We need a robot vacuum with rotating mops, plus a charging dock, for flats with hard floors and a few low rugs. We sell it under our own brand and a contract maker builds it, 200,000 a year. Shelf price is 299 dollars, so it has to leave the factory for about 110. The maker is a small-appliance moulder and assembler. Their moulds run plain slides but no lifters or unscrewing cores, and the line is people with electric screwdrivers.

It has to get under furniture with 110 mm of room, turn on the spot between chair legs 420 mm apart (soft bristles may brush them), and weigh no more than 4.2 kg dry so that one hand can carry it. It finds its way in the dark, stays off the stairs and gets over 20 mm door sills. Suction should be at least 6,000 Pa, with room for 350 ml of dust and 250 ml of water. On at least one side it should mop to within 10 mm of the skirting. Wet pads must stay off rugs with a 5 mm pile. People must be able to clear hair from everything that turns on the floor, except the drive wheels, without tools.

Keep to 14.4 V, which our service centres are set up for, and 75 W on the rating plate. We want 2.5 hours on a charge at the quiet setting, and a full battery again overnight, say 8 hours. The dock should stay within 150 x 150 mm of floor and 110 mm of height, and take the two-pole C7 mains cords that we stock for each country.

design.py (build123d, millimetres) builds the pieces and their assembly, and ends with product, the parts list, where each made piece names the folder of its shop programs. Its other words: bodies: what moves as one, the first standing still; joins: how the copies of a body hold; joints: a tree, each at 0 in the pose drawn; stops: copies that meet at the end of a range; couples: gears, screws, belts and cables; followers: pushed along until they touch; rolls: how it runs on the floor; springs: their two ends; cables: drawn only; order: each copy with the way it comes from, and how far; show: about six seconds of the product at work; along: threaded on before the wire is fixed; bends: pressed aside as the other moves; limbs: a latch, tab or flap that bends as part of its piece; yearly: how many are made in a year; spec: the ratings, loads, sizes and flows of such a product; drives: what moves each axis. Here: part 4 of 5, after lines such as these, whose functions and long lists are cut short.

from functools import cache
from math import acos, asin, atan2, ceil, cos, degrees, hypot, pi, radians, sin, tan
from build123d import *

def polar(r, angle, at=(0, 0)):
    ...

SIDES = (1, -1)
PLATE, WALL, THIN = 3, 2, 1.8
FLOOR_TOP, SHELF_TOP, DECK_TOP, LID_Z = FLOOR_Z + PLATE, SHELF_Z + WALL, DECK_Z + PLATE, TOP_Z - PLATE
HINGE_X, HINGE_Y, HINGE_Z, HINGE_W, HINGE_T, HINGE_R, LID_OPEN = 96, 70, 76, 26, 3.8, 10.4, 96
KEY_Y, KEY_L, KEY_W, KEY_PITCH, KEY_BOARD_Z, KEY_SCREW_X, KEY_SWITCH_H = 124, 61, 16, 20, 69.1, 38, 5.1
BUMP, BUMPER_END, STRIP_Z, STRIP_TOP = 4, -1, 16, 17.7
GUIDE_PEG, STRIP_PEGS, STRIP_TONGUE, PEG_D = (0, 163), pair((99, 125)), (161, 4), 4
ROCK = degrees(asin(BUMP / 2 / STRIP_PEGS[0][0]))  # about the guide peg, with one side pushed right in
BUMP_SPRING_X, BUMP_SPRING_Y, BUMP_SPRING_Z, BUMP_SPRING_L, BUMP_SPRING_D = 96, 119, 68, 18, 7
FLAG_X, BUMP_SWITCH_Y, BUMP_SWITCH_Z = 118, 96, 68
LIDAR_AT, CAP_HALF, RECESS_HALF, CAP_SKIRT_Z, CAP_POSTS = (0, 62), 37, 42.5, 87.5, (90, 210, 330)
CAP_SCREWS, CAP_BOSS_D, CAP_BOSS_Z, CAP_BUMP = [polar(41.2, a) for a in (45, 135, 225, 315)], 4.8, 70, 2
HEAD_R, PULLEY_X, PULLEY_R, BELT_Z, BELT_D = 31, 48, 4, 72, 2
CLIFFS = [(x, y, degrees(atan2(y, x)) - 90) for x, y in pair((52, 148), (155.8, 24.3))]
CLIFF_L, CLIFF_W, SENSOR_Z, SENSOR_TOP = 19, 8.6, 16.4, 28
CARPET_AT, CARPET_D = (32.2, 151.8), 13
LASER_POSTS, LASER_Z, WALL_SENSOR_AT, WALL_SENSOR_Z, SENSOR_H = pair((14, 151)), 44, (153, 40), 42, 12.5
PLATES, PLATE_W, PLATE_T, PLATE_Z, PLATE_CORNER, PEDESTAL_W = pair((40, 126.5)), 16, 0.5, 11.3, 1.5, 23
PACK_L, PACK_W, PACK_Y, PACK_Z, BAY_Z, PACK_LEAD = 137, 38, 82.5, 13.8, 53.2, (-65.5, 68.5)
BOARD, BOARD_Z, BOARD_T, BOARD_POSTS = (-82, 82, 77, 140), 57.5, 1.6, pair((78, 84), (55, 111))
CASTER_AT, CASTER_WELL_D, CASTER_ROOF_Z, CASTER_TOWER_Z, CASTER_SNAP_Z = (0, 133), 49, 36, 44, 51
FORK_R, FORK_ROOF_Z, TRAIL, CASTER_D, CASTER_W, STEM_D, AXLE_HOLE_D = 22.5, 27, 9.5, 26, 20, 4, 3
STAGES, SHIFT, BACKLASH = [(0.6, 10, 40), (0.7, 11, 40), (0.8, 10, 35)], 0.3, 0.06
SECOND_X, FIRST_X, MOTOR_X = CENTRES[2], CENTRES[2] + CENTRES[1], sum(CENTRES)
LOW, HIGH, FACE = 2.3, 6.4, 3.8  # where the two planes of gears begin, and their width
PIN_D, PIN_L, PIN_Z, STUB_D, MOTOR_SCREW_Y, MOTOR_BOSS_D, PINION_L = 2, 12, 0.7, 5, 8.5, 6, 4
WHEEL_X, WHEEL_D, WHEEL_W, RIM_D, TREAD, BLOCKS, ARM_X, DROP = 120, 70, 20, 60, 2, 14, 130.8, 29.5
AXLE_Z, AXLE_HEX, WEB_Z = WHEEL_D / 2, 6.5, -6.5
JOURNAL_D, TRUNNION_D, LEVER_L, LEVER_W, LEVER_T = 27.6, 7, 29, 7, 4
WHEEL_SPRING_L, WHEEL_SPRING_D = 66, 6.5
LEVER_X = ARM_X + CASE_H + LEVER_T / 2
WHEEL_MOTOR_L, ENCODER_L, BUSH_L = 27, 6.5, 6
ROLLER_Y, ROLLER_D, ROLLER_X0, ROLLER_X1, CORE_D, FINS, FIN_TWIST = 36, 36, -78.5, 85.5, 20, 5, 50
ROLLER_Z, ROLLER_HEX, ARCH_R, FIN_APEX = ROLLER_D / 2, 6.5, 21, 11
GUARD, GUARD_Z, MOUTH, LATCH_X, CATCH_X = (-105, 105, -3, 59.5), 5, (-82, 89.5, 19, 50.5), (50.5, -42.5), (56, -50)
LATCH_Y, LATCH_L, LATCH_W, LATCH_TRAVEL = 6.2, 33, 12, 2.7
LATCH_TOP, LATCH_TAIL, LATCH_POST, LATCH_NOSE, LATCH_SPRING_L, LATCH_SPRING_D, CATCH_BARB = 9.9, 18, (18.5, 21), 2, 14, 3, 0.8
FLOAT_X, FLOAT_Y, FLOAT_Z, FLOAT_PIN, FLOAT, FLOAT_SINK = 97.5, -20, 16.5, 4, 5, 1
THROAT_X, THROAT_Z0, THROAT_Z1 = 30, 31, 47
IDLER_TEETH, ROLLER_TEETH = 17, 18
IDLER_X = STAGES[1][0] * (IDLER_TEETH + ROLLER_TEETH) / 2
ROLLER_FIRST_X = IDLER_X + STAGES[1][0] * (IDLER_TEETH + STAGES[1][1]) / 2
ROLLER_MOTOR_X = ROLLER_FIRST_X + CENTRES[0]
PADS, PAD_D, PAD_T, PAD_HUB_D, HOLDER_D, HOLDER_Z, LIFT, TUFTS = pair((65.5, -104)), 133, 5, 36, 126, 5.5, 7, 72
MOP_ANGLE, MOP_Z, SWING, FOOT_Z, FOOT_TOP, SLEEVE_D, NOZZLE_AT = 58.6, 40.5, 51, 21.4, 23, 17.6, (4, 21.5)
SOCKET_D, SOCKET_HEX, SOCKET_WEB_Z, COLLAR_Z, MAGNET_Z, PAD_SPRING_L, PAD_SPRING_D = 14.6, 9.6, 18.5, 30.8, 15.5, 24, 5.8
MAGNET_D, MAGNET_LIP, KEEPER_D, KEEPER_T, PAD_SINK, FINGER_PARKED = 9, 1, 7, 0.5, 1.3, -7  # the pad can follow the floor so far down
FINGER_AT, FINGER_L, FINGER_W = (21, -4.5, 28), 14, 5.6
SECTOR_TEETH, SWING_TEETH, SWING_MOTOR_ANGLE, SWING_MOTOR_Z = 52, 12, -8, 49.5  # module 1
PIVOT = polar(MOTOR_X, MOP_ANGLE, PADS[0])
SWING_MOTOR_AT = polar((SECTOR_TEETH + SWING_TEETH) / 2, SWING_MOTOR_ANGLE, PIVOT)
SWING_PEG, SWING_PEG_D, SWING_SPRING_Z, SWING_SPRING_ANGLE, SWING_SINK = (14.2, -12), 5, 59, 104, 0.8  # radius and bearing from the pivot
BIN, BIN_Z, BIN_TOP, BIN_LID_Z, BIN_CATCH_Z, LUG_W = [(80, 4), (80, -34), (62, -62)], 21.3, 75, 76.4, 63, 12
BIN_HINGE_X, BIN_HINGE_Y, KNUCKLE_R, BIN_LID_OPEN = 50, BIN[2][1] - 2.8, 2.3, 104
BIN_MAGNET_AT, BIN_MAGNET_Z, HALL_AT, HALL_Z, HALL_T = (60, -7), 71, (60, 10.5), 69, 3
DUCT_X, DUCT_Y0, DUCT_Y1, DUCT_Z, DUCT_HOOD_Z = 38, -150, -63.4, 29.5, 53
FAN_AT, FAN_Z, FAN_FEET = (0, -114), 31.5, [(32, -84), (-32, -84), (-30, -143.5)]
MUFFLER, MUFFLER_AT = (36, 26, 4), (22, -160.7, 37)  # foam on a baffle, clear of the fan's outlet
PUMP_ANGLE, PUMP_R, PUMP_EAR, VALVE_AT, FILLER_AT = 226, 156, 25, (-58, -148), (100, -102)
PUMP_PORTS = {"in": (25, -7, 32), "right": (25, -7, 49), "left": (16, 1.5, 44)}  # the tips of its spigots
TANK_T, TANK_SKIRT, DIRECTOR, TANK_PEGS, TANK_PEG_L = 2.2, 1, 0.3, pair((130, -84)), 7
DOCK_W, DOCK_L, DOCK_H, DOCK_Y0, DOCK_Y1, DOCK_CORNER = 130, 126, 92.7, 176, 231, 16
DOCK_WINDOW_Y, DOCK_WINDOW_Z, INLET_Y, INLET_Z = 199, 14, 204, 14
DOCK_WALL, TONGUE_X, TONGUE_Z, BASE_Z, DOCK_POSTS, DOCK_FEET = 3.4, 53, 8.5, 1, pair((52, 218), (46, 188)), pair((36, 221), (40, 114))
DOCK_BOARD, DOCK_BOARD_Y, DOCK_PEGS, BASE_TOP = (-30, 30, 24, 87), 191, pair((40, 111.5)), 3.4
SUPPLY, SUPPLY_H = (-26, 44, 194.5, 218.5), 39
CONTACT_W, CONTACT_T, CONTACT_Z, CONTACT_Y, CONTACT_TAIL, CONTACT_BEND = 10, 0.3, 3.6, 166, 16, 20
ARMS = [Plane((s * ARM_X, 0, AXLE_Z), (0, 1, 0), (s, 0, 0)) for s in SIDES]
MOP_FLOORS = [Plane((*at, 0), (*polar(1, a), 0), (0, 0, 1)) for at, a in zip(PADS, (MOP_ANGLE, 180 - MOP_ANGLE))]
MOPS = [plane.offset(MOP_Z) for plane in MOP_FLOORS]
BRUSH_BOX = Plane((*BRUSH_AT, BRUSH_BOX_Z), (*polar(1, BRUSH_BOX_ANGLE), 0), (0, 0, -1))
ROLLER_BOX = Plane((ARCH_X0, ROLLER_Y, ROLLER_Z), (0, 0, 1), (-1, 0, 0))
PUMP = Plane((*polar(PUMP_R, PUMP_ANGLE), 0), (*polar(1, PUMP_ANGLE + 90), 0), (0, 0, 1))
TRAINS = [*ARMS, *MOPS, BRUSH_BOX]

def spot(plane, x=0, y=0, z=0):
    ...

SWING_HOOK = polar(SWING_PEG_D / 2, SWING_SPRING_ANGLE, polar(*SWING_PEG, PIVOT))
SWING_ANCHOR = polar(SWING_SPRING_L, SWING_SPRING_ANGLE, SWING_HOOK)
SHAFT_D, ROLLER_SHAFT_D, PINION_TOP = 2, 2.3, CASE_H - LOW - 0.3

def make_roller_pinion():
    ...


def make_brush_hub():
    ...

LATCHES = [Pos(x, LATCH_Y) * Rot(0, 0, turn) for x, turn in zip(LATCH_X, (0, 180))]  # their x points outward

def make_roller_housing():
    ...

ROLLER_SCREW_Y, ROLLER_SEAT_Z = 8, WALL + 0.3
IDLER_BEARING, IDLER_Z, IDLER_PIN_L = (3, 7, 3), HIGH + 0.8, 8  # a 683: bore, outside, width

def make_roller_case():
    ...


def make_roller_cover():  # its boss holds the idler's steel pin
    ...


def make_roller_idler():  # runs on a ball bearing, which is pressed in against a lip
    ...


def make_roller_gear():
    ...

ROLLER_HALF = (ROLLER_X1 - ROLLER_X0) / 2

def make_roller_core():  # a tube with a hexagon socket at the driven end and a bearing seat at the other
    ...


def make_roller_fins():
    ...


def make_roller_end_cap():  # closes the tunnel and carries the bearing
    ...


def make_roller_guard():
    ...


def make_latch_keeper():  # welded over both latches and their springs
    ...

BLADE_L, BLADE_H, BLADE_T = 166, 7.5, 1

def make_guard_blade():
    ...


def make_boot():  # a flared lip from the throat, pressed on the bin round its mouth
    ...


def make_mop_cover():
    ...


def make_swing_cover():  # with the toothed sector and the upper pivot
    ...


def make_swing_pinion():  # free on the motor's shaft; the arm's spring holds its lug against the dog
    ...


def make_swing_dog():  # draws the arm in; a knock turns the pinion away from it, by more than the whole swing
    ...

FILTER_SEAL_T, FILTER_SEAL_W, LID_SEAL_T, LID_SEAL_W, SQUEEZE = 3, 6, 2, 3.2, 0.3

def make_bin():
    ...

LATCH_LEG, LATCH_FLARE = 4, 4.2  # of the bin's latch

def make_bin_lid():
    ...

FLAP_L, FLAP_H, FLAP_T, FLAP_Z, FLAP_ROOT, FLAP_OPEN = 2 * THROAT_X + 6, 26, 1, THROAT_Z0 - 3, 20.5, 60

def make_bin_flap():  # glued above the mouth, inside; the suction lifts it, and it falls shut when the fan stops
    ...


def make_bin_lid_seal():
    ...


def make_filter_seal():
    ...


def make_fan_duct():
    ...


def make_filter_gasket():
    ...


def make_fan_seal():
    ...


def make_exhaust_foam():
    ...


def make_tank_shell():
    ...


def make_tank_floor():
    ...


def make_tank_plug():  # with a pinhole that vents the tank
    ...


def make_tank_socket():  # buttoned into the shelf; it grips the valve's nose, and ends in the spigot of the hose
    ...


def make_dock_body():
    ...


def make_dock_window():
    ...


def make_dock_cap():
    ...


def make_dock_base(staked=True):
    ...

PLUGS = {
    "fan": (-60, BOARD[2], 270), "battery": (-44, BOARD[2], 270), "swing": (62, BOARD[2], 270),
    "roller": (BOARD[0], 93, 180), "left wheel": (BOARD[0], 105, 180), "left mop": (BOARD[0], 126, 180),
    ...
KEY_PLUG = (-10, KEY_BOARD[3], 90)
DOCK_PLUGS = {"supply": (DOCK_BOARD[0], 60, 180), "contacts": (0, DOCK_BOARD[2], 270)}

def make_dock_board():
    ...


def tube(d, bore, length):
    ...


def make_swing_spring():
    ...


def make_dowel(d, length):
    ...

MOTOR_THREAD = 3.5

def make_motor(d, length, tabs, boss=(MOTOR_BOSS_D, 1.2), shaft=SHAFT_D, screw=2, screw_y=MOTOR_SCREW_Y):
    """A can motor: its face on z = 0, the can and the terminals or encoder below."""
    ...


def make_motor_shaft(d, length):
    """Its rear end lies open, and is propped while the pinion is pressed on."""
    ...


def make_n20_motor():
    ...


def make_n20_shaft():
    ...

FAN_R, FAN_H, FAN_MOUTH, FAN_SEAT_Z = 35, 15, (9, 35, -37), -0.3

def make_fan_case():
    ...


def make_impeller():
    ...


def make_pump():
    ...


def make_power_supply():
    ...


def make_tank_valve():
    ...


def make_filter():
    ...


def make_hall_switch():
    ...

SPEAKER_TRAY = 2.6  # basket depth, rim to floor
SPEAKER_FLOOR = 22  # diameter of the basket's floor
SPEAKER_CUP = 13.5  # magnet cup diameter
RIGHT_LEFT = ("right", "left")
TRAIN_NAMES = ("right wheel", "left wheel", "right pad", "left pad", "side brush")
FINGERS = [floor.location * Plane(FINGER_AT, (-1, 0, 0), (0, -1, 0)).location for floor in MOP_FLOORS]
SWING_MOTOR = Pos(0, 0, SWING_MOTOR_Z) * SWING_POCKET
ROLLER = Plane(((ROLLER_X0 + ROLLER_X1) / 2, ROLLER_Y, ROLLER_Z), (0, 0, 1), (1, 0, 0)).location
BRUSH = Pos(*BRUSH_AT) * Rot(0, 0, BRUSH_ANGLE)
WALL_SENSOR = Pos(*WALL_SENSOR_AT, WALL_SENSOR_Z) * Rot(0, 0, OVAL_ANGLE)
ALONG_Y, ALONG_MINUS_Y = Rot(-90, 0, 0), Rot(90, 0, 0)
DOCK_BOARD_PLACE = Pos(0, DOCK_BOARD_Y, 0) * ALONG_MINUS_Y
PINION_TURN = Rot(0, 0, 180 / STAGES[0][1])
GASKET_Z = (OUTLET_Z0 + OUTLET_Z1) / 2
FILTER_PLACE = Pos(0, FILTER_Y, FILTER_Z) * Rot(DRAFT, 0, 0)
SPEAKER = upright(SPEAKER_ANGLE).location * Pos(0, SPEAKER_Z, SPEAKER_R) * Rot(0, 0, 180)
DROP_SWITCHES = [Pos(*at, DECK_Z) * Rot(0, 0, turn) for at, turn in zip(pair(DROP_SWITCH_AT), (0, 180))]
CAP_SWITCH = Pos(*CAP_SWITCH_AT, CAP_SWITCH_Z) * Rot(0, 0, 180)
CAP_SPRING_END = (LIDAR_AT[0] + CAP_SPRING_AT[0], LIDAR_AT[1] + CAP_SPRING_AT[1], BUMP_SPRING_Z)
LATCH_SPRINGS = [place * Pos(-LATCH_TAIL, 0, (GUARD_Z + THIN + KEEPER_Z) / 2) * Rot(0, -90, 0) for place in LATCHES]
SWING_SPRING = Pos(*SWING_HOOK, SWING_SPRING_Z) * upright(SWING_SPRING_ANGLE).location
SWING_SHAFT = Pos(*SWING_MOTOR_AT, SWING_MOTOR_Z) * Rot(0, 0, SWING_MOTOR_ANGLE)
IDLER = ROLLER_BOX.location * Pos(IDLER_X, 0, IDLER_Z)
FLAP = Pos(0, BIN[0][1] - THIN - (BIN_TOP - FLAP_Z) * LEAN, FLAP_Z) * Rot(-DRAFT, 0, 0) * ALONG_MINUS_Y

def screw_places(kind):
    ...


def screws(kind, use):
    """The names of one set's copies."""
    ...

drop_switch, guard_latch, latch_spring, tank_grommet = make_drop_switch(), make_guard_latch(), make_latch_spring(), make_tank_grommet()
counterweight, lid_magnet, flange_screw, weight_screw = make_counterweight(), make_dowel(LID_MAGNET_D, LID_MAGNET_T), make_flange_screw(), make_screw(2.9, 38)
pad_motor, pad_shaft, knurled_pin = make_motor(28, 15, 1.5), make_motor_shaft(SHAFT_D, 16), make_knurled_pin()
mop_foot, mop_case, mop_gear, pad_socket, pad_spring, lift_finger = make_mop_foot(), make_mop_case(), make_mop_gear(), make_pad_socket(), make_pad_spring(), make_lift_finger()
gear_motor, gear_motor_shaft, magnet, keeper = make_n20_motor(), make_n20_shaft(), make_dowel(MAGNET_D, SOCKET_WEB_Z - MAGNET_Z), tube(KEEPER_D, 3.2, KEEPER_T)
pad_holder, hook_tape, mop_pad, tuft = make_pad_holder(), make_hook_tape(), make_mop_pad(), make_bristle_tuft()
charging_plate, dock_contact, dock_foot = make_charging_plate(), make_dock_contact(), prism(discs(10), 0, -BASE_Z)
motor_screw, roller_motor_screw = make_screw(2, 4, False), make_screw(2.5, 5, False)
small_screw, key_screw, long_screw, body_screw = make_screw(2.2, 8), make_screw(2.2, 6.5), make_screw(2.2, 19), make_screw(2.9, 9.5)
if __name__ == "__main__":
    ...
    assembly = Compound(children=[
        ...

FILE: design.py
        BRUSH * make_brush_hub(),  # Brush hub-1
        *[BRUSH * Rot(0, 0, a) * tuft for a in (0, 120, 240)],  # Bristle tuft
        Pos(0, 0, 0) * make_roller_housing(),  # Roller housing-1
        ROLLER_BOX.location * make_roller_case(),  # Roller case-1
        ROLLER_BOX.location * make_roller_cover(),  # Roller cover-1
        ROLLER_BOX.location * Pos(ROLLER_MOTOR_X, 0, 0) * make_motor(27.7, 37.8, 5, (10, 2), ROLLER_SHAFT_D, 2.5, ROLLER_SCREW_Y),  # Roller motor-1
        ROLLER_BOX.location * Pos(ROLLER_MOTOR_X, 0, 0) * PINION_TURN * make_motor_shaft(ROLLER_SHAFT_D, 42),  # Roller motor shaft-1
        ROLLER_BOX.location * Pos(ROLLER_MOTOR_X, 0, LOW) * PINION_TURN * make_roller_pinion(),  # Roller pinion-1
        ROLLER_BOX.location * Pos(IDLER_X, 0, 0) * make_roller_idler(),  # Roller idler-1
        IDLER * tube(IDLER_BEARING[1], 4.7, IDLER_BEARING[2]),  # Idler bearing outer ring-1
        IDLER * tube(4.3, IDLER_BEARING[0], IDLER_BEARING[2]),  # Idler bearing inner ring-1
        IDLER * make_dowel(IDLER_BEARING[0], IDLER_PIN_L),  # Idler pin-1
        ROLLER_BOX.location * make_roller_gear(),  # Roller gear-1
        ROLLER * make_roller_core(),  # Roller core-1
        ROLLER * make_roller_fins(),  # Roller fins-1
        ROLLER * Pos(0, 0, ROLLER_HALF - 5) * tube(16, 11, 5),  # Roller bearing outer ring-1
        ROLLER * Pos(0, 0, ROLLER_HALF - 5) * tube(10.6, 8, 5),  # Roller bearing inner ring-1
        ROLLER * Pos(0, 0, ROLLER_HALF + 0.5) * make_roller_end_cap(),  # Roller end cap-1
        Pos(0, 0, 0) * make_roller_guard(),  # Roller guard-1
        *[place * guard_latch for place in LATCHES],  # Guard latch
        *[place * latch_spring for place in LATCH_SPRINGS],  # Latch spring
        Pos(0, 0, 0) * make_latch_keeper(),  # Latch keeper-1
        Pos((MOUTH[0] + ROLLER_X1) / 2, MOUTH[2], 0.8 + BLADE_H / 2) * ALONG_Y * make_guard_blade(),  # Guard blade-1
        Pos(0, ROLLER_Y - ARCH_R - 0.1, (THROAT_Z0 + THROAT_Z1) / 2) * ALONG_MINUS_Y * make_boot(),  # Boot-1
        *[floor.location * mop_foot for floor in MOP_FLOORS],  # Mop foot
        *[box.location * mop_case for box in MOPS],  # Mop case
        MOPS[0].location * make_swing_cover(),  # Swing cover-1
        MOPS[1].location * make_mop_cover(),  # Mop cover-1
        *[box.location * Pos(MOTOR_X, 0, 0) * pad_motor for box in MOPS],  # Pad motor
        *[box.location * Pos(MOTOR_X, 0, 0) * PINION_TURN * pad_shaft for box in MOPS],  # Pad motor shaft
        *[box.location * mop_gear for box in MOPS],  # Mop gear
        *[floor.location * pad_socket for floor in MOP_FLOORS],  # Pad socket
        *[Pos(*at, SOCKET_WEB_Z) * pad_spring for at in PADS],  # Pad spring
        *[Pos(*at, MAGNET_Z) * magnet for at in PADS],  # Pad magnet
        *[Pos(*at, MAGNET_Z - KEEPER_T) * keeper for at in PADS],  # Pad keeper
        *[floor.location * pad_holder for floor in MOP_FLOORS],  # Pad holder
        *[Pos(*at, PAD_T) * hook_tape for at in PADS],  # Hook tape
        *[Pos(*at) * mop_pad for at in PADS],  # Mop pad
        *[place * gear_motor for place in FINGERS],  # Lift motor
        *[place * gear_motor_shaft for place in FINGERS],  # Lift motor shaft
        *[place * lift_finger for place in FINGERS],  # Lift finger
        SWING_MOTOR * make_n20_motor(),  # Swing motor-1
        SWING_SHAFT * make_n20_shaft(),  # Swing motor shaft-1
        SWING_SHAFT * make_swing_pinion(),  # Swing pinion-1
        SWING_SHAFT * make_swing_dog(),  # Swing dog-1
        SWING_SPRING * make_swing_spring(),  # Swing spring-1
        Pos(0, 0, 0) * make_bin(),  # Dust bin-1
        Pos(0, 0, 0) * make_bin_lid(),  # Bin lid-1
        *[Pos(s * (BIN_HINGE_X - PIN_L / 2), BIN_HINGE_Y, BIN_TOP) * Rot(0, s * 90, 0) * knurled_pin for s in SIDES],  # Bin hinge pin
        FLAP * make_bin_flap(),  # Bin flap-1
        Pos(*BIN_MAGNET_AT, BIN_MAGNET_Z) * magnet,  # Bin magnet-1
        Pos(*HALL_AT, HALL_Z) * make_hall_switch(),  # Bin sensor-1
        Pos(0, 0, BIN_LID_Z - LID_SEAL_T) * make_bin_lid_seal(),  # Bin lid seal-1
        FILTER_PLACE * ALONG_Y * make_filter(),  # Filter-1
        FILTER_PLACE * ALONG_MINUS_Y * make_filter_seal(),  # Filter seal-1
        Pos(0, 0, 0) * make_fan_duct(),  # Fan duct-1
        Pos(0, DUCT_Y1 - 0.2, GASKET_Z) * ALONG_Y * make_filter_gasket(),  # Filter gasket-1
        Pos(*FAN_AT, DUCT_Z) * make_fan_seal(),  # Fan seal-1
        Pos(*FAN_AT, FAN_Z) * make_fan_case(),  # Fan case-1
        Pos(*FAN_AT, FAN_Z) * make_impeller(),  # Fan impeller-1
        Pos(*MUFFLER_AT) * ALONG_Y * make_exhaust_foam(),  # Exhaust foam-1
        Pos(0, 0, 0) * make_tank_shell(),  # Tank shell-1
        Pos(0, 0, 0) * make_tank_floor(),  # Tank floor-1
        Pos(*FILLER_AT, DECK_TOP) * make_tank_plug(),  # Tank plug-1
        Pos(*VALVE_AT, SHELF_TOP) * make_tank_valve(),  # Tank valve-1
        Pos(*VALVE_AT, SHELF_TOP) * make_tank_socket(),  # Tank socket-1
        *[Pos(*at, SHELF_TOP) * tank_grommet for at in TANK_PEGS],  # Tank grommet
        PUMP.location * make_pump(),  # Water pump-1
        Pos(0, 0, 0) * make_dock_body(),  # Dock body-1
        Pos(0, 0, 0) * make_dock_window(),  # Dock window-1
        Pos(0, 0, 0) * make_dock_cap(),  # Dock cap-1
        Pos(0, 0, 0) * make_dock_base(),  # Dock base-1
        Pos(0, 0, 0) * make_power_supply(),  # Power supply-1
        DOCK_BOARD_PLACE * make_dock_board(),  # Dock board-1
        *[Pos(x, CONTACT_Y, CONTACT_Z) * Rot(0, 0, -90) * dock_contact for x, y in PLATES],  # Dock contact
        *[Pos(*at, BASE_Z) * dock_foot for at in DOCK_FEET],  # Dock foot
        *[place * motor_screw for place in screw_places("Motor screw")],  # Motor screw
        *[place * roller_motor_screw for place in screw_places("Roller motor screw")],  # Roller motor screw
        *[place * small_screw for place in screw_places("Small screw")],  # Small screw
        *[place * key_screw for place in screw_places("Key board screw")],  # Key board screw
        *[place * flange_screw for place in screw_places("Flange screw")],  # Flange screw

        *[place * weight_screw for place in screw_places("Weight screw")],  # Weight screw
        *[place * long_screw for place in screw_places("Long screw")],  # Long screw
        *[place * body_screw for place in screw_places("Body screw")],  # Body screw
    ])


# ---------------------------------------------------------------- product

WHITE, BLACK, GREY, DARK = "#f4f4f2 plastic", "#252527 plastic", "#6c6c6e plastic", "#111114 plastic"
X, Y, Z = (1, 0, 0), (0, 1, 0), (0, 0, 1)
ABOVE, BELOW = (0, 0, 1), (0, 0, -1)
RUN = 240
RATIOS = [wheel / pinion for _, pinion, wheel in STAGES]
SWING_TURN, BIN_LATCH_OPEN = SWING * SECTOR_TEETH / SWING_TEETH, 5


def made(material, finish, *names):
    return {name: {"folder": name.lower().replace(" ", "_"), "material": material, "finish": finish} for name in names}


def bought(label, material, finish, grams, **more):
    return {"bought": label, "material": material, "finish": finish, "grams": grams, **more}


def motor(name, label, grams, d=2, pitch=0.4, y=MOTOR_SCREW_Y):
    threads = [{"male": False, "d": d, "pitch": pitch, "from": [0, s * y, 0], "to": [0, s * y, -MOTOR_THREAD]} for s in SIDES] if d else []
    return {name: bought(label, "steel", "zinc steel", grams, threads=threads), f"{name} shaft": {"bought": label, "material": "steel", "finish": "steel"}}


def copies(name, *numbers):
    return [f"{name}-{n}" for n in numbers]


def one(*names):
    return [f"{name}-1" for name in names]


def hinge(name, on, at, axis, moves=None, **more):
    return {"name": name, "type": "hinge", "on": on, "moves": moves or name, "at": at, "axis": axis, **more}


def slide(name, on, at, axis, travel, **more):
    return {"name": name, "type": "slide", "on": on, "moves": name, "at": at, "axis": axis, "range": [0, travel], **more}


def mesh(follows, drive, ratio, *between):
    return {"follows": follows, "drive": drive, "ratio": -ratio, "between": between}


def put(names, way=None, travel=60, **more):
    step = {"put": [names] if isinstance(names, str) else names, **more}
    return {**step, "from": tuple(way), "travel": travel} if way else step


def group(name, *steps):
    return {"group": name, "steps": list(steps)}


PIECES = {
    **made("ABS", BLACK, "Chassis", "Bottom cover", "Bumper strip", "Right wheel housing", "Left wheel housing", "Wheel hub", "Roller housing", "Roller core", "Fan duct"),
    **made("ABS", WHITE, "Top frame", "Rear wall", "Front panel", "Lid", "Lid hinge", "Dock body", "Dock cap", "Dock base"),
    **made("PC-ABS", WHITE, "Bumper", "Turret cap"),
    **made("ABS", "#3a3a3c plastic", "Roller guard", "Latch keeper"),
    **made("ABS", GREY, "Pad holder", "Bin lid"),
    **made("ABS", "#dcdee1 plastic", "Tank shell", "Tank floor"),
    **made("ABS", "clear", "Dust bin"),
    **made("PC", DARK, "Front window", "Side window", "Dock window"),
    **made("acetal (POM)", "#ecebe4 plastic", "First gear", "Axle gear", "Brush gear", "Mop gear", "Roller gear", "Swing pinion", "Roller end cap"),
    **made("acetal (POM)", BLACK, "Caster roller", "Pad socket", "Guard latch"),
    **made("PA6", "#d9d3bd plastic", "Motor pinion", "Roller pinion", "Second gear", "Roller idler", "Lift finger", "Swing dog"),
    **made("PA6", BLACK, "Caster fork", "Arm case", "Right arm cover", "Left arm cover", "Brush case", "Brush cover", "Roller case", "Roller cover",
           "Mop foot", "Mop case", "Mop cover", "Swing cover", "Brush hub"),
    **made("TPU", "#1d1d1e plastic", "Tyre"),
    **made("TPU", "#58585a plastic", "Roller fins"),
    **made("rubber NR", "#58585a plastic", "Guard blade", "Boot", "Bin flap"),
    **made("silicone", "#ededed plastic", "Key strip", "Tank plug", "Tank socket", "Tank grommet"),
    **made("foam", "#2c2c2c plastic", "Bin lid seal", "Filter seal", "Filter gasket", "Fan seal", "Exhaust foam", "Battery foam"),
    **made("felt", "#c9c9c7 felt", "Mop pad"),
    **made("fabric", GREY, "Hook tape"),
    **made("brass C260", "nickel", "Charging plate"),
    **made("phosphor bronze", "nickel", "Dock contact"),
    **made("cold-heading steel C10C", "zinc steel", "Caster stem"),
    **made("mild steel S235", "zinc steel", "Counterweight"),
    **made("stainless steel 304", "stainless steel", "Wheel spring", "Swing spring", "Pad spring", "Bumper spring", "Latch spring"),
    "Turret spring": made("stainless steel 304", "stainless steel", "Bumper spring")["Bumper spring"],
    **made("FR4", "green", "Main board", "Key board", "Dock board"),
    **motor("Wheel motor", "brushed DC motor 24.4 x 27, 12 V, 4400 rpm, 8 mN m, with magnetic disc encoder and flatted shaft", 58),
    **motor("Pad motor", "flat brushless motor 2815, 14.4 V, 9200 rpm, 6 mN m, with driver, tacho, direction input and flatted shaft", 42),
    **motor("Brush motor", "flat brushed DC motor 300, 12 V, 7000 rpm, 1 mN m, with flatted shaft", 22),
    **motor("Roller motor", "brushed DC motor 385, 12 V, 8000 rpm, 8 mN m, with short flatted shaft", 75, 2.5, 0.45, ROLLER_SCREW_Y),
    **motor("Lift motor", "micro metal gear motor N20, 12 V, 30 rpm, with magnetic encoder", 10.5, 0),
    **motor("Swing motor", "micro metal gear motor N20, 12 V, 30 rpm, with magnetic encoder", 10.5, 0),
    **{f"Lidar {part}": bought("360 degree lidar unit, 5 V 2 W, with motor and belt", material, DARK, grams)
       for part, material, grams in (("base", "PC", 92), ("head", "PC", 52), ("pulley", "acetal", 1), ("belt", "rubber", 1))},
    **{f"Fan {part}": bought("brushless motor with suction fan, 14.4 V 55 W, 7000 Pa, with driver", "PBT", BLACK, grams) for part, grams in (("case", 135), ("impeller", 25))},
    "Battery": bought("lithium-ion pack 14.4 V 5200 mAh, 4S2P 18650, with protection board, thermistor and socket", "lithium-ion", "#2d63b5 plastic", 400),
    "Water pump": bought("twin-outlet peristaltic pump 12 V 1 W, 5 ml a minute", "POM", BLACK, 48),
    "Power supply": bought("enclosed power supply 100-240 V to 20 V 1 A, class II, with fuse and C8 inlet", "PC", BLACK, 105),
    "Tank valve": bought("cross-slit tank valve 8 mm with strainer, opened by suction", "ABS", WHITE, 0.3),
    "Filter": bought("pleated HEPA filter 96 x 50 x 10", "paper", WHITE, 18),
    "Cliff sensor": bought("infrared cliff sensor 3.3 V", "PC", "#55565a plastic", 3),
    "Carpet sensor": bought("ultrasonic carpet sensor 300 kHz, 5 V", "aluminium", "aluminium", 4),
    "Obstacle sensor": bought("line-laser obstacle sensor with dock receivers, 5 V", "PC", DARK, 22),
    "Wall sensor": bought("infrared wall sensor 3.3 V", "PC", DARK, 3),
    **dict.fromkeys(("Bumper switch", "Turret switch"), bought("slotted optical switch 3.3 V", "PC", BLACK, 1.5)),
    "Drop switch": bought("upright slotted optical switch 3.3 V, with one ear", "PC", BLACK, 1),
    "Bin sensor": bought("Hall switch 3.3 V, 2 mT, in a case with one screw hole", "PC", BLACK, 0.6),
    **{f"Speaker {part}": bought("small loudspeaker 28 x 5, 8 ohm, 0.5 W", material, finish, grams) for part, material, finish, grams in
       (("basket", "steel", "zinc steel", 5.2), ("cone", "polyester film", "black", 0.16), ("gasket", "grey board", "grey", 0.08), ("terminals", "epoxy board", "green", 0.03))},
    "Bristle tuft": bought("nylon bristle tuft", "PA6", "#4d4d4f plastic", 0.5, flexible=True),
    "Axle bush": bought("sintered bronze bush 8 x 12 x 6", "sintered bronze", "bronze", 2.5),
    "Brush bush": bought("sintered bronze bush 5 x 9 x 5", "sintered bronze", "bronze", 1.5),
    "Brush ring": {"bought": "ORING 2x1.5"},
    "Roller bearing outer ring": {"bought": "BEARING 688"},
    "Roller bearing inner ring": {"bought": "BEARING 688"},
    "Gear pin": {"bought": "ISO2338 2x12"},
    "Idler bearing outer ring": {"bought": "BEARING 683"},
    "Idler bearing inner ring": {"bought": "BEARING 683"},
    "Idler pin": {"bought": "ISO2338 3x8"},
    "Bin hinge pin": bought("knurled steel pin 2 x 12", "steel", "zinc steel", 0.3),
    "Caster axle": {"bought": "ISO2338 3x28"},
    "Lid magnet": {"bought": "MAGNET 6x2"},
    "Lid keeper": {"bought": "ISO7089 M3"},
    "Bin magnet": {"bought": "MAGNET 9x3"},
    "Pad magnet": {"bought": "MAGNET 9x3"},
    "Pad keeper": {"bought": "ISO7089 M3"},
    "Dock foot": {"bought": "FOOT 10x1"},
    "Motor screw": {"bought": "ISO7045 M2x4"},
    "Roller motor screw": {"bought": "ISO7045 M2.5x5"},
    "Small screw": {"bought": "TAPPING 2.2x8", "finish": "blackened steel"},
    "Key board screw": {"bought": "TAPPING 2.2x6.5"},
    "Long screw": {"bought": "TAPPING 2.2x19"},
    "Weight screw": {"bought": "TAPPING 2.9x38"},
    "Flange screw": bought("flanged tapping screw ST2.2 x 6.5", "steel", "zinc steel", 0.4, threads=[{"male": True, "d": 2.2, "pitch": -0.8, "from": [0, 0, 0], "to": [0, 0, -6.5]}]),
    "Body screw": {"bought": "TAPPING 2.9x9.5", "finish": "blackened steel"},
}
for name in ("Dock contact", "Speaker cone"):
    PIECES[name]["flexible"] = True
for name in ("Dock base", "Charging plate"):
    PIECES[name]["set"] = True

# Each 51:1 train: the body that carries it, its case, its motor and its output gear
CARRIERS = ("right arm", "left arm", "mop arm", "frame", "frame")
CASES = ("Arm case-1", "Arm case-2", "Mop case-1", "Mop case-2", "Brush case-1")
MOTORS = ("Wheel motor-1", "Wheel motor-2", "Pad motor-1", "Pad motor-2", "Brush motor-1")
OUTPUTS = ("Axle gear-1", "Axle gear-2", "Mop gear-1", "Mop gear-2", "Brush gear-1")
ARM_COVERS, MOP_COVERS = one("Right arm cover", "Left arm cover"), one("Swing cover", "Mop cover")
HOUSINGS = one("Right wheel housing", "Left wheel housing")
DOCK = one("Dock body", "Dock window", "Dock cap", "Dock base", "Dock board", "Power supply") + copies("Dock contact", 1, 2) + copies("Dock foot", 1, 2, 3, 4) + screws("Body screw", "dock")


def shaft_of(can):
    return can.replace("-", " shaft-")


def pins(k):
    return copies("Gear pin", k + 1, k + 7)


bodies = {
    "frame": one("Chassis"),
    "bumper": one("Bumper", "Bumper strip", "Front window", "Side window") + screws("Small screw", "strip"),
    "turret cap": one("Turret cap") + screws("Flange screw", "turret"),
    "lid": one("Lid") + copies("Lid hinge", 1, 2) + copies("Lid keeper", 1, 2),
    "bin": one("Dust bin", "Bin flap", "Filter", "Filter seal") + copies("Bin hinge pin", 1, 2),
    "bin lid": one("Bin lid", "Bin lid seal", "Bin magnet"),
    "tank": one("Tank shell", "Tank floor", "Tank plug", "Tank valve"),
    "caster": one("Caster fork", "Caster axle"),
    "caster roller": one("Caster roller"),
    "lidar": one("Lidar head"),
    "lidar motor": one("Lidar pulley"),
    "fan": one("Fan impeller"),
    "roller float": one("Roller housing", "Roller case", "Roller cover", "Roller motor", "Roller end cap", "Roller bearing inner ring", "Idler pin", "Idler bearing inner ring", "Roller guard", "Latch keeper", "Guard blade", "Boot")
    + ["Axle bush-3", "Gear pin-6"] + screws("Roller motor screw", "roller") + screws("Small screw", "roller") + screws("Long screw", "roller"),
    "roller": one("Roller gear", "Roller core", "Roller fins", "Roller bearing outer ring"),
    "roller idler": one("Roller idler", "Idler bearing outer ring"),
    "roller first gear": ["First gear-6"],
    "roller motor": one("Roller motor shaft", "Roller pinion"),
    "side brush": one("Brush gear", "Brush ring", "Brush hub") + copies("Bristle tuft", 1, 2, 3),
    "mop arm": one("Mop foot", "Mop case", "Swing cover", "Pad motor", "Lift motor") + pins(2) + screws("Motor screw", "right pad") + screws("Long screw", "right pad"),
    "swing motor": one("Swing motor shaft", "Swing dog"),
    "swing pinion": one("Swing pinion"),
    "dock": DOCK,
}
joints = [
    {"name": "bumper", "type": "turn-slide", "on": "frame", "moves": "bumper", "at": (*GUIDE_PEG, STRIP_Z), "axis": (0, -1, 0), "about": Z,
     "range": {"slide": [0, BUMP], "turn": [-ROCK, ROCK]}, "after": {"bumper.slide": BUMP / 2}},  # a knock on one flank rocks it, and trips that side's switch only
    slide("turret cap", "frame", (*LIDAR_AT, DECK_TOP), (0, -1, 0), CAP_BUMP),
    hinge("lid", "frame", (0, HINGE_Y, HINGE_Z), (-1, 0, 0), range=[0, LID_OPEN], holds_by="hand"),  # shut, two magnets hold it
    slide("bin", "frame", (0, -30, BIN_Z), Z, 60, comes_out=True, holds_by=one("Filter gasket", "Dust bin"), after={"lid": LID_OPEN}),
    hinge("bin lid", "bin", (0, BIN_HINGE_Y, BIN_TOP), X, range=[0, BIN_LID_OPEN], holds_by="hand", after={"lid": LID_OPEN, "bin": 60, "bin latch": BIN_LATCH_OPEN}),
    slide("tank", "frame", (0, -120, SHELF_TOP), Z, 30, comes_out=True, holds_by="hand", after={"lid": LID_OPEN}),  # pushed home, two grommets grip its pegs
    hinge("caster", "frame", (*CASTER_AT, CASTER_ROOF_Z), Z),
    hinge("caster roller", "caster", (0, CASTER_AT[1] + TRAIL, CASTER_D / 2), X),
    hinge("lidar", "frame", (*LIDAR_AT, BELT_Z), Z),
    hinge("lidar motor", "frame", (LIDAR_AT[0] + PULLEY_X, LIDAR_AT[1], BELT_Z), Z),
    hinge("fan", "frame", (*FAN_AT, FAN_Z), Z),
    hinge("roller float", "frame", (0, FLOAT_Y, FLOAT_Z), X, range=[-FLOAT_SINK, FLOAT], lifted=True, holds_by="load"),
    *[hinge(name, "roller float", spot(ROLLER_BOX, x, 0, HIGH), (-1, 0, 0))
      for name, x in (("roller", 0), ("roller idler", IDLER_X), ("roller first gear", ROLLER_FIRST_X), ("roller motor", ROLLER_MOTOR_X))],
    hinge("pad swing", "frame", (*PIVOT, MOP_Z), Z, "mop arm", range=[0, SWING]),
    hinge("swing motor", "frame", (*SWING_MOTOR_AT, SWING_MOTOR_Z), Z, range=[-SWING_TURN, 0]),
    hinge("swing pinion", "frame", (*SWING_MOTOR_AT, SWING_MOTOR_Z), Z, range=[-SWING_TURN, 0]),
    slide("dock", "frame", (0, DOCK_Y0, TONGUE_Z), Y, RUN, loose=True),
]
couples = [
    {"follows": "lidar motor", "drive": "lidar", "between": one("Lidar pulley", "Lidar head"), "belt": "Lidar belt-1"},
    mesh("roller idler", "roller", ROLLER_TEETH / IDLER_TEETH, "Roller idler-1", "Roller gear-1"),
    mesh("roller first gear", "roller idler", IDLER_TEETH / STAGES[1][1], "First gear-6", "Roller idler-1"),
    mesh("roller motor", "roller first gear", RATIOS[0], "Roller pinion-1", "First gear-6"),
    mesh("pad swing", "swing pinion", SWING_TEETH / SECTOR_TEETH, "Swing cover-1", "Swing pinion-1"),
]
drives = [
    {"joint": "roller", "by": one("Roller motor", "Roller motor shaft"), "rated": 0.045, "peak": 0.12, "speed": 7200},
    {"joint": "swing motor", "by": one("Swing motor", "Swing motor shaft"), "rated": 0.06, "peak": 0.16, "speed": 180},
    {"joint": "lidar", "by": one("Lidar base", "Lidar pulley"), "rated": 0.005, "peak": 0.02, "speed": 1800},
    {"joint": "fan", "by": one("Fan case", "Fan impeller"), "rated": 0.012, "peak": 0.03, "speed": 180000},
]
joins = [
    *[["Lid-1", f"Lid hinge-{n}", "weld"] for n in (1, 2)],
    *[["Bumper-1", window, "glue"] for window in one("Front window", "Side window")],
    ["Chassis-1", "Caster stem-1", "snap"], ["Caster fork-1", "Caster axle-1", "snap"], ["Top frame-1", "Front panel-1", "snap"],
    *[["Chassis-1", part, "snap"] for part in copies("Cliff sensor", 1, 2, 3, 4) + one("Carpet sensor")],
    *[join for n in (1, 2) for join in (["Top frame-1", f"Lid magnet-{n}", "glue"], ["Lid-1", f"Lid keeper-{n}", "glue"], ["Top frame-1", f"Tank grommet-{n}", "press"], ["Dust bin-1", f"Bin hinge pin-{n}", "press"])],
    ["Roller cover-1", "Idler pin-1", "press"], ["Idler pin-1", "Idler bearing inner ring-1", "press"], ["Roller idler-1", "Idler bearing outer ring-1", "press"], ["Roller case-1", "Gear pin-6", "press"],
    ["Roller guard-1", "Latch keeper-1", "weld"], ["Dust bin-1", "Bin flap-1", "glue"], ["Bin lid-1", "Bin magnet-1", "glue"],
    *[["Chassis-1", f"Charging plate-{n}", "stake"] for n in (1, 2)],
    *[["Brush hub-1", part, "weld"] for part in copies("Bristle tuft", 1, 2, 3)], ["Brush hub-1", "Brush ring-1", "press"],
    *[["Dock base-1", f"Dock foot-{n}", "glue"] for n in (1, 2, 3, 4)],
    *[["Dock base-1", f"Dock contact-{n}", "stake"] for n in (1, 2)],
    ["Chassis-1", "Speaker basket-1", "glue"], ["Chassis-1", "Battery foam-1", "glue"], ["Brush cover-1", "Brush bush-1", "press"],
    ["Roller case-1", "Axle bush-3", "press"], ["Roller motor shaft-1", "Roller pinion-1", "press"],
    ["Roller fins-1", "Roller core-1", "overmould"], ["Roller core-1", "Roller bearing outer ring-1", "glue"], ["Roller end cap-1", "Roller bearing inner ring-1", "press"],
    ["Roller guard-1", "Roller housing-1", "snap"], ["Roller guard-1", "Guard blade-1", "glue"], ["Roller housing-1", "Boot-1", "glue"],
    ["Swing motor shaft-1", "Swing dog-1", "press"], ["Bin lid-1", "Bin lid seal-1", "glue"], ["Filter-1", "Filter seal-1", "glue"],
    ["Fan duct-1", "Filter gasket-1", "glue"], ["Fan duct-1", "Fan seal-1", "glue"], *[["Chassis-1", part, "glue"] for part in one("Fan duct", "Exhaust foam")],
    ["Tank shell-1", "Tank floor-1", "weld"], ["Tank shell-1", "Tank plug-1", "press"], ["Tank floor-1", "Tank valve-1", "glue"], ["Top frame-1", "Tank socket-1", "press"],
    *[["Dock body-1", part, "glue"] for part in one("Dock window", "Dock cap")], ["Dock base-1", "Power supply-1", "glue"],
]
springs = [{"copy": f"Bumper spring-{n}", "from": ["frame", (s * BUMP_SPRING_X, BUMP_SPRING_Y, BUMP_SPRING_Z)],
            "to": ["bumper", (s * BUMP_SPRING_X, BUMP_SPRING_Y + BUMP_SPRING_L, BUMP_SPRING_Z)]} for n, s in enumerate(SIDES, 1)]
springs += [{"copy": "Turret spring-1", "from": ["frame", tuple(Vector(CAP_SPRING_END) - Vector(Y) * BUMP_SPRING_L)], "to": ["turret cap", CAP_SPRING_END]},
            {"copy": "Swing spring-1", "from": ["frame", (*SWING_ANCHOR, SWING_SPRING_Z)], "to": ["mop arm", (*SWING_HOOK, SWING_SPRING_Z)]}]
limbs = [{"name": "bin latch", "of": "Bin lid-1", "box": [[-LUG_W, BIN[0][1], BIN_CATCH_Z - 7], [LUG_W, BIN[0][1] + LATCH_FLARE + 1, BIN_LID_Z - 0.5]],
          "at": [0, BIN[0][1] + 0.9, BIN_LID_Z - 0.5], "axis": X, "range": [0, BIN_LATCH_OPEN]},
         {"name": "bin flap", "of": "Bin flap-1", "box": [[-FLAP_L, -1, -1], [FLAP_L, FLAP_ROOT, FLAP_T + 1]], "at": tuple((FLAP * Pos(0, FLAP_ROOT, FLAP_T / 2)).position), "axis": (-1, 0, 0), "range": [0, FLAP_OPEN]}]
stops = [{"joint": "lid", "at": LID_OPEN, "between": one("Lid hinge", "Top frame")}, {"joint": "bumper.slide", "at": BUMP, "between": one("Bumper strip", "Chassis")},
         {"joint": "turret cap", "at": CAP_BUMP, "between": one("Turret cap", "Top frame")}, {"joint": "bin lid", "at": BIN_LID_OPEN, "between": one("Bin lid", "Dust bin")},
         {"joint": "roller float", "at": FLOAT, "between": one("Roller case", "Top frame")}]
followers = [{"joint": "swing pinion", "between": one("Swing pinion", "Swing dog"), "toward": -1}]

for k, (side, s) in enumerate(zip(RIGHT_LEFT, SIDES)):
    n, wheel, lever = k + 1, f"{side} wheel", (s * LEVER_X, MOTOR_X - LEVER_W / 2, AXLE_Z + LEVER_L)
    bodies[f"{side} arm"] = [CASES[k], ARM_COVERS[k], MOTORS[k], f"Axle bush-{n}"] + pins(k) + screws("Motor screw", wheel) + screws("Small screw", wheel)
    bodies[wheel] = [OUTPUTS[k], f"Wheel hub-{n}", f"Tyre-{n}"] + screws("Body screw", wheel)
    bodies[f"{side} pad"] = [f"Mop gear-{n}"]
    bodies[f"{side} pad lift"] = [f"{name}-{n}" for name in ("Pad socket", "Pad magnet", "Pad keeper", "Pad holder", "Hook tape", "Mop pad")]
    bodies[f"{side} lift finger"] = [f"Lift motor shaft-{n}", f"Lift finger-{n}"]
    bodies[f"{side} latch"] = [f"Guard latch-{n}"]
    joints += [slide(f"{side} latch", "roller float", (LATCH_X[k], LATCH_Y, LATCH_TOP), (-s, 0, 0), LATCH_TRAVEL),
               hinge(f"{side} arm", "frame", spot(ARMS[k], MOTOR_X), X, range=[0, DROP], lifted=True, holds_by="load"),
               hinge(f"{side} lift finger", CARRIERS[2 + k], spot(MOP_FLOORS[k], *FINGER_AT), tuple(MOP_FLOORS[k].y_dir),
                     range=[FINGER_PARKED, degrees(asin(LIFT / FINGER_L))], lifted=True)]
    drives.append({"joint": f"{side} lift finger", "by": [f"Lift motor-{n}", f"Lift motor shaft-{n}"], "rated": 0.06, "peak": 0.16, "speed": 180})
    followers.append({"joint": f"{side} pad lift", "between": [f"Pad socket-{n}", f"Lift finger-{n}"], "toward": -1})
    springs += [{"copy": f"Wheel spring-{n}", "from": ["frame", (lever[0], lever[1] - WHEEL_SPRING_L, lever[2])], "to": [f"{side} arm", lever]},
                {"copy": f"Latch spring-{n}", "from": ["roller float", tuple((LATCH_SPRINGS[k] * Pos(0, 0, LATCH_SPRING_L)).position)], "to": [f"{side} latch", tuple(LATCH_SPRINGS[k].position)]},
                {"copy": f"Pad spring-{n}", "from": [f"{side} pad", (*PADS[k], SOCKET_WEB_Z + PAD_SPRING_L)], "to": [f"{side} pad lift", (*PADS[k], SOCKET_WEB_Z)]}]
    stops += [{"joint": f"{side} arm", "at": end, "between": [ARM_COVERS[k], HOUSINGS[k]]} for end in (0, DROP)]
    joins += [[CASES[k], f"Axle bush-{n}", "press"], [f"Tyre-{n}", f"Wheel hub-{n}", "overmould"],
              [f"Pad socket-{n}", f"Pad magnet-{n}", "press"], [f"Pad magnet-{n}", f"Pad keeper-{n}", "magnet"], [f"Pad holder-{n}", f"Pad keeper-{n}", "glue"],
              [f"Pad holder-{n}", f"Hook tape-{n}", "glue"], [f"Lift motor shaft-{n}", f"Lift finger-{n}", "press"],
              [f"Pad holder-{n}", f"Mop pad-{n}", "press"]]  # the hub only centres it; it clings to the hook tape

for k, (name, box) in enumerate(zip(TRAIN_NAMES, TRAINS)):
    first, second, small = f"First gear-{k + 1}", f"Second gear-{k + 1}", f"Motor pinion-{k + 1}"
    chain = [name, f"{name} second gear", f"{name} first gear", f"{name} motor"]
    bodies.update(zip(chain[1:], ([second], [first], [small, shaft_of(MOTORS[k])])))
    joints += [hinge(joint, CARRIERS[k], spot(box, x, 0, LOW), tuple(box.z_dir)) for joint, x in zip(chain, (0, SECOND_X, FIRST_X, MOTOR_X))]
    couples += [mesh(chain[1], name, RATIOS[2], second, OUTPUTS[k]), mesh(chain[2], chain[1], RATIOS[1], first, second), mesh(chain[3], chain[2], RATIOS[0], small, first)]
    rated, peak, rpm = ((0.3, 0.65, 86), (0.22, 0.5, 180), (0.037, 0.15, 137))[k // 2]
    drives.append({"joint": name, "by": [MOTORS[k], shaft_of(MOTORS[k])], "rated": rated, "peak": peak, "speed": 6 * rpm})
    joins += [[shaft_of(MOTORS[k]), small, "press"], *[[CASES[k], pin, "press"] for pin in pins(k)]]
joints += [slide(f"{side} pad lift", f"{side} pad", (*at, COLLAR_Z), Z, LIFT, range=[-PAD_SINK, LIFT], lifted=True) for side, at in zip(RIGHT_LEFT, PADS)]


def train_steps(k):
    """Motor, pins and gears go into a case. The second gear lies over both its neighbours, so it goes in last."""
    way, n = TRAINS[k].z_dir, k + 1
    return [put(CASES[k]), put([MOTORS[k], shaft_of(MOTORS[k])], -way), put(screws("Motor screw", TRAIN_NAMES[k]), way), put(f"Motor pinion-{n}", way), put(pins(k), way),
            *([put(f"Axle bush-{n}", -way)] if k < 2 else []), put(OUTPUTS[k], way), put(f"First gear-{n}", way), put(f"Second gear-{n}", way)]


def wheel_module(k):
    n, way, name = k + 1, ARMS[k].z_dir, TRAIN_NAMES[k]
    return [group(f"{name} rim", put(f"Wheel hub-{n}"), put(f"Tyre-{n}", in_place="poured")),  # moulded over the hub
            group(f"{name} module", *train_steps(k), put(ARM_COVERS[k], way), put(screws("Small screw", name), way), put(f"@{name} rim", -way), put(screws("Body screw", name), -way)),
            put(f"@{name} module", ABOVE, 90), put(HOUSINGS[k], ABOVE, 90), put(f"Wheel spring-{n}", ABOVE)]


def mop_module(k):
    n, name, shaft = k + 1, TRAIN_NAMES[2 + k], -MOP_FLOORS[k].y_dir
    return [group(f"{name} gearbox", *train_steps(2 + k), put(MOP_COVERS[k], ABOVE)),
            group(f"{name} lifter", put([f"Lift motor-{n}", f"Lift motor shaft-{n}"]), put(f"Lift finger-{n}", shaft)),
            group(f"{name} module", put(f"Mop foot-{n}"), put(f"@{name} lifter", ABOVE), put(f"Pad socket-{n}", ABOVE), put(f"Pad magnet-{n}", ABOVE), put(f"Pad spring-{n}", ABOVE),
                  put(f"@{name} gearbox", ABOVE), put(screws("Long screw", name), ABOVE)),
            put(f"@{name} module", ABOVE, 90)]


def pad_steps(n):
    return [group(f"pad {n}", put(f"Pad holder-{n}"), put(f"Pad keeper-{n}", ABOVE), put(f"Hook tape-{n}", BELOW), put(f"Mop pad-{n}", BELOW)), put(f"@pad {n}", BELOW)]


LEFT, BACK = (-1, 0, 0), (0, -1, 0)
order = [
    put("Chassis-1"), put(copies("Charging plate", 1, 2), BELOW),
    put(copies("Cliff sensor", 1, 2, 3, 4) + one("Carpet sensor"), BELOW), put(copies("Counterweight", 1, 2), ABOVE), put(screws("Weight screw", "weights"), ABOVE),
    put(one("Speaker basket", "Speaker cone", "Speaker gasket", "Speaker terminals"), ABOVE), put("Fan duct-1", ABOVE, 80), put("Filter gasket-1", Y, 15), put("Fan seal-1", ABOVE),
    put("Exhaust foam-1", Y, 5), put(one("Fan case", "Fan impeller"), ABOVE), put(screws("Body screw", "fan"), ABOVE),
    put("Water pump-1", ABOVE), put(screws("Body screw", "pump"), ABOVE),
    group("swing drive", put(one("Swing motor", "Swing motor shaft")), put("Swing pinion-1", ABOVE), put("Swing dog-1", ABOVE)), put("@swing drive", ABOVE),
    *mop_module(0), *mop_module(1), put(screws("Small screw", "left mop"), BELOW),
    group("idler wheel", put("Roller idler-1"), put(one("Idler bearing outer ring", "Idler bearing inner ring"), LEFT)),
    group("idler", put("Roller cover-1"), put("Idler pin-1", X), put("@idler wheel", X)),
    group("roller gearbox", put("Roller case-1"), put(one("Roller motor", "Roller motor shaft"), X), put(screws("Roller motor screw", "roller"), LEFT), put("Roller pinion-1", LEFT),
          put(["Axle bush-3", "Gear pin-6"], LEFT), put("First gear-6", LEFT), put("Roller gear-1", LEFT), put("@idler", LEFT),
          put(screws("Small screw", "roller"), LEFT)),
    group("roller", put("Roller core-1"), put("Roller fins-1", in_place="poured"),  # injected round the core
          put(one("Roller bearing outer ring", "Roller bearing inner ring"), X), put("Roller end cap-1", X)),
    group("roller drive", put("Roller housing-1"), put("@roller gearbox", LEFT, 70), put(screws("Long screw", "roller"), LEFT), put("@roller", path=[(4.6, 0, 0), (0, 0, -50)])),
    group("roller module", put("Roller guard-1"), put("Guard blade-1", Y, 10), put(copies("Guard latch", 1, 2), ABOVE), put(copies("Latch spring", 1, 2), ABOVE), put("Latch keeper-1", ABOVE),
          put("@roller drive", ABOVE, aside={f"Guard latch-{n}": (-s * LATCH_TRAVEL, 0, 0) for n, s in enumerate(SIDES, 1)})),
    put("@roller module", BELOW, 90), put("Boot-1", BACK, 20),
    *wheel_module(0), *wheel_module(1), put(screws("Body screw", "housings"), ABOVE), put("Swing spring-1", ABOVE),
    group("brush gearbox", *train_steps(4), put("Brush cover-1", BELOW), put("Brush bush-1", BELOW), put("Brush ring-1", BELOW)),
    put("@brush gearbox", ABOVE), put(screws("Long screw", "side brush"), ABOVE),
    put(one("Obstacle sensor", "Wall sensor"), ABOVE), put(screws("Long screw", "sensors"), ABOVE),
    put("Main board-1", ABOVE), put(screws("Body screw", "board"), ABOVE),  # all that stands on the chassis is plugged in now, from above
    group("lid", put("Lid-1"), put(copies("Lid hinge", 1, 2) + copies("Lid keeper", 1, 2), BELOW)),
    group("top", put("Top frame-1"), put(one("Tank socket") + copies("Tank grommet", 1, 2) + copies("Lid magnet", 1, 2), ABOVE),
          put("Turret cap-1", ABOVE), put(screws("Flange screw", "turret"), BELOW), put("Turret spring-1", BELOW),
          put(one("Lidar base", "Lidar head", "Lidar pulley", "Lidar belt"), BELOW), put(screws("Small screw", "lidar"), BELOW), put("Key board-1", BELOW), put(screws("Key board screw", "keys"), BELOW),
          put(copies("Bumper switch", 1, 2) + copies("Drop switch", 1, 2) + one("Turret switch", "Bin sensor"), BELOW),
          put(screws("Small screw", "bumper switches") + screws("Small screw", "bin sensor") + screws("Key board screw", "switches"), BELOW), put("Key strip-1", ABOVE)),
    put("@top", ABOVE, 90), put(screws("Body screw", "deck"), ABOVE),  # keys, lidar and the frame's switches are plugged in through its hatches
    put("Rear wall-1", BACK, 180), put(screws("Small screw", "rear wall"), ABOVE),
    group("filter", put("Filter-1"), put("Filter seal-1", BACK)), group("bin lid", put("Bin lid-1"), put(one("Bin lid seal", "Bin magnet"), BELOW)),
    group("bin", put("Dust bin-1"), put("Bin flap-1", BACK, 10), put("@filter", ABOVE), put("@bin lid", ABOVE), put("Bin hinge pin-1", X, 15), put("Bin hinge pin-2", LEFT, 15)),
    put("@bin", ABOVE, 70),
    group("tank", put("Tank floor-1"), put("Tank valve-1", ABOVE), put("Tank shell-1", ABOVE), put("Tank plug-1", ABOVE)), put("@tank", ABOVE),
    put("@lid", ABOVE), put("Front panel-1", ABOVE),
    put(copies("Bumper spring", 1, 2), Y),
    group("bumper", put("Bumper-1"), put("Front window-1", BACK), put("Side window-1", LEFT)), put("@bumper", Y, 190),
    put("Bumper strip-1", BELOW), put(screws("Small screw", "strip"), BELOW),
    put("Battery foam-1", BELOW), put("Battery-1", BELOW),
    put("Bottom cover-1", BELOW), put(screws("Body screw", "cover"), BELOW),
    group("caster wheel", put("Caster roller-1"), put("Caster axle-1", X)),
    put("Caster fork-1", BELOW), put("Caster stem-1", BELOW), put("@caster wheel", BELOW),
    group("side brush", put("Brush hub-1"), put(copies("Bristle tuft", 1, 2, 3), ABOVE)), put("@side brush", BELOW),
    *pad_steps(1), *pad_steps(2),
    group("dock", put("Dock base-1"), put(copies("Dock foot", 1, 2, 3, 4), BELOW), put(copies("Dock contact", 1, 2), ABOVE), put(one("Dock board", "Power supply"), ABOVE), put("Dock body-1", ABOVE, 100),
          put("Dock window-1", ABOVE, 90), put("Dock cap-1", ABOVE), put(screws("Body screw", "dock"), BELOW, 90)),
    put("@dock", Y, 100),
]


# ---------------------------------------------------------------- wiring and hoses
#
# Rails   pack, 14.4 V, 10 A fuse (5.2 A at full suction)    fan, pad motors, the bridges and switches below
#         5 V 3 A, TPS5430 from the pack                     lidar, obstacle and carpet sensors, amplifier
#         3.3 V 0.8 A, AMS1117 from 5 V                      processors, inertial unit, encoders, cliff, wall and light switches, keys
#         dock, 20 V 1 A from its mains supply               contacts, charging plates, LT3652HV charger (16.6 V, 0.9 A)
# A P-channel switch behind the fuse cuts all three rails. The power key or the dock closes it, and the STM32 holds it or lets it go.
#
# The 12 V motors are pulsed down to their voltage; each bridge limits its motor's current to the peak given.
# Load                           driver or input on the main board                       cable
# fan, held to 46 W              its own driver; PWM and tacho                           fan
# wheel motors, 0.94 A peak      a DRV8871 each; encoders on timer inputs                left wheel, right wheel
# roller motor, 1.8 A peak       DRV8870; its shunt reports a jam; 0.9 A resettable fuse roller
# side brush motor               AO3400A; its shunt reports a jam; 0.2 A resettable fuse side brush
# pad motors, 1.2 A peak         their own drivers; PWM and tacho                        left pad, right pad
#                                the left one's direction lead is crimped to ground and the right one's is open, so the pads turn opposite ways
# lift motors, 0.15 A peak       a DRV8871 each; encoders on the ESP32-S3's counters     more cores of the pad cable, then left lift, right lift
# swing motor, 0.15 A peak       DRV8871; encoder likewise; no lift while it is out      swing
# pump                           AO3400A, with a flyback diode                           pump
# lidar, obstacle sensor         UARTs of the ESP32-S3                                   lidar, obstacle
# cliff, wall, carpet sensors    analogue inputs of the STM32                            ... cliff, wall, carpet
# bumper, turret, drop switches  inputs; a wheel 19 mm down stops every drive            ... bump, turret, ... drop
# bin sensor                     input; the fan runs only with the bin in and shut       bin
# keys, speaker                  inputs, any key stops the drives; PAM8302               keys, speaker

UP, DOWN, RED = Vector(ABOVE), Vector(BELOW), "#b8261e rubber"
CLIFF_PLUGS = ("right sensors", "left cliff")


def socket(name, along=0, high=2.4):
    """Where a cable leaves a plug on the main board, and the way that it points."""
    x, y, facing = PLUGS[name]
    return Vector(*polar(along, facing + 90, (x, y)), BOARD_Z + BOARD_T + high), Vector(*polar(1, facing))


def terminal(place, at, way):
    return (place * Pos(at)).position, (place * Pos(way)).position - place.position


def dock_socket(name, along=0):
    x, y, facing = DOCK_PLUGS[name]
    return terminal(DOCK_BOARD_PLACE, (*polar(along, facing + 90, (x, y)), BOARD_T + 2.4), (*polar(1, facing), 0))


def pad_motor_lead(k, bearing):
    return terminal(MOPS[k].location, (*polar(14, bearing, (MOTOR_X, 0)), -12), (*polar(1, bearing), 0))


def nozzle(k):
    return terminal(MOP_FLOORS[k].location, (*NOZZLE_AT, FOOT_TOP + 6), ABOVE)


def top_of(at, z):
    return Vector(*at, z), UP

# name: (width of the pair, first end, second end)
LEADS = {
    "battery": (3.2, socket("battery", -2, 3), top_of(PACK_LEAD, PACK_Z + PACK_W)),  # its loop lets the pack out far enough to unplug it
    "fan": (3.2, socket("fan"), terminal(Pos(*FAN_AT, FAN_Z), (-16, 0, FAN_H + 4), LEFT)),
    "lidar": (2, socket("lidar"), terminal(Pos(*LIDAR_AT), (PULLEY_X, -12.2, 60), BACK)),
    "roller": (2.6, socket("roller"), terminal(ROLLER_BOX.location, (ROLLER_MOTOR_X, 10.3, -41), Y)),
    "side brush": (1.8, socket("side brush"), terminal(BRUSH_BOX.location, (*polar(12.2, 150, (MOTOR_X, 0)), -10.5), (*polar(1, 150), 0))),
    "swing": (1.8, socket("swing"), terminal(SWING_MOTOR, (-6, 0, -26.5), LEFT)),
    "turret": (1.4, socket("switches", -3), terminal(CAP_SWITCH, (6, 8, -5), X)),
    "bin": (1.4, socket("switches", -1.5), terminal(Pos(*HALL_AT, HALL_Z), (10, 0, -HALL_T / 2), X)),
    "pump": (1.8, socket("left mop", -6), terminal(PUMP.location, (-16, 0, 46), LEFT)),
    "right pad": (2.8, socket("right mop", -2), pad_motor_lead(0, -10)),
    "left pad": (2.8, socket("left mop", 2), pad_motor_lead(1, 0)),
    "wall": (1.6, socket("right sensors", -3.6), terminal(WALL_SENSOR, (0, 8, SENSOR_H - 3), Y)),
    "obstacle": (1.8, socket("front sensors", -1.2), terminal(Pos(0, LASER_POSTS[0][1], LASER_Z), (34, 6, 3), X)),
    "carpet": (1.4, socket("front sensors", 1.8), top_of(CARPET_AT, SENSOR_TOP)),
    "keys": (1.8, socket("keys"), (Vector(*KEY_PLUG[:2], KEY_BOARD_Z - 2), Vector(Y))),
    "speaker": (1.4, socket("speaker"), terminal(SPEAKER, (0, -(SPEAKER_FLOOR + SPEAKER_CUP) / 4, -SPEAKER_TRAY - 1.3), BELOW)),
    "dock supply": (2.4, dock_socket("supply"), top_of((SUPPLY[0] + 8, INLET_Y), BASE_TOP + SUPPLY_H)),
    "tank hose": (4, (Vector(*VALVE_AT, SHELF_TOP - 14), DOWN), terminal(PUMP.location, PUMP_PORTS["in"], X)),
    "left pad hose": (4, terminal(PUMP.location, PUMP_PORTS["left"], Y), nozzle(1)),
    "right pad hose": (4, terminal(PUMP.location, PUMP_PORTS["right"], X), nozzle(0)),
}
for k, (side, s) in enumerate(zip(RIGHT_LEFT, SIDES)):
    LEADS.update({
        f"{side} wheel": (2.8, socket(f"{side} wheel", -2 * s), (Vector(s * (ARM_X - WHEEL_MOTOR_L - 3.6), MOTOR_X, AXLE_Z + 11), UP)),
        f"{side} drop": (1.4, socket("switches", 2 - 2 * s), terminal(DROP_SWITCHES[k], (-4, 1.8 * s, -6), (0, s, 0))),
        f"{side} lift": (1.4, pad_motor_lead(k, 125), terminal(FINGERS[k], (-6, 0, -26.5), LEFT)),
        f"{side} front cliff": (1.4, socket(CLIFF_PLUGS[k], 3 * s), top_of(CLIFFS[k][:2], SENSOR_TOP)),
        f"{side} side cliff": (1.4, socket(CLIFF_PLUGS[k], 0.8 * s), top_of(CLIFFS[2 + k][:2], SENSOR_TOP)),
        f"{side} bump": (1.4, socket("switches", 2.3 - 0.8 * s), terminal(Pos(s * FLAG_X, BUMP_SWITCH_Y, BUMP_SWITCH_Z), (-6 * s, 8, -6), (-s, 0, 0))),
        f"{side} plate": (1.4, socket("plates", -s), top_of((PLATES[k][0], PLATES[k][1] + PLATE_W / 2 - 2.2), PLATE_Z + 2 * PLATE_T + THIN)),
        f"dock {side} contact": (1.4, dock_socket("contacts", s), (Vector(PLATES[k][0], CONTACT_Y - 1, CONTACT_Z + CONTACT_T + 0.7), Vector(Y))),
    })
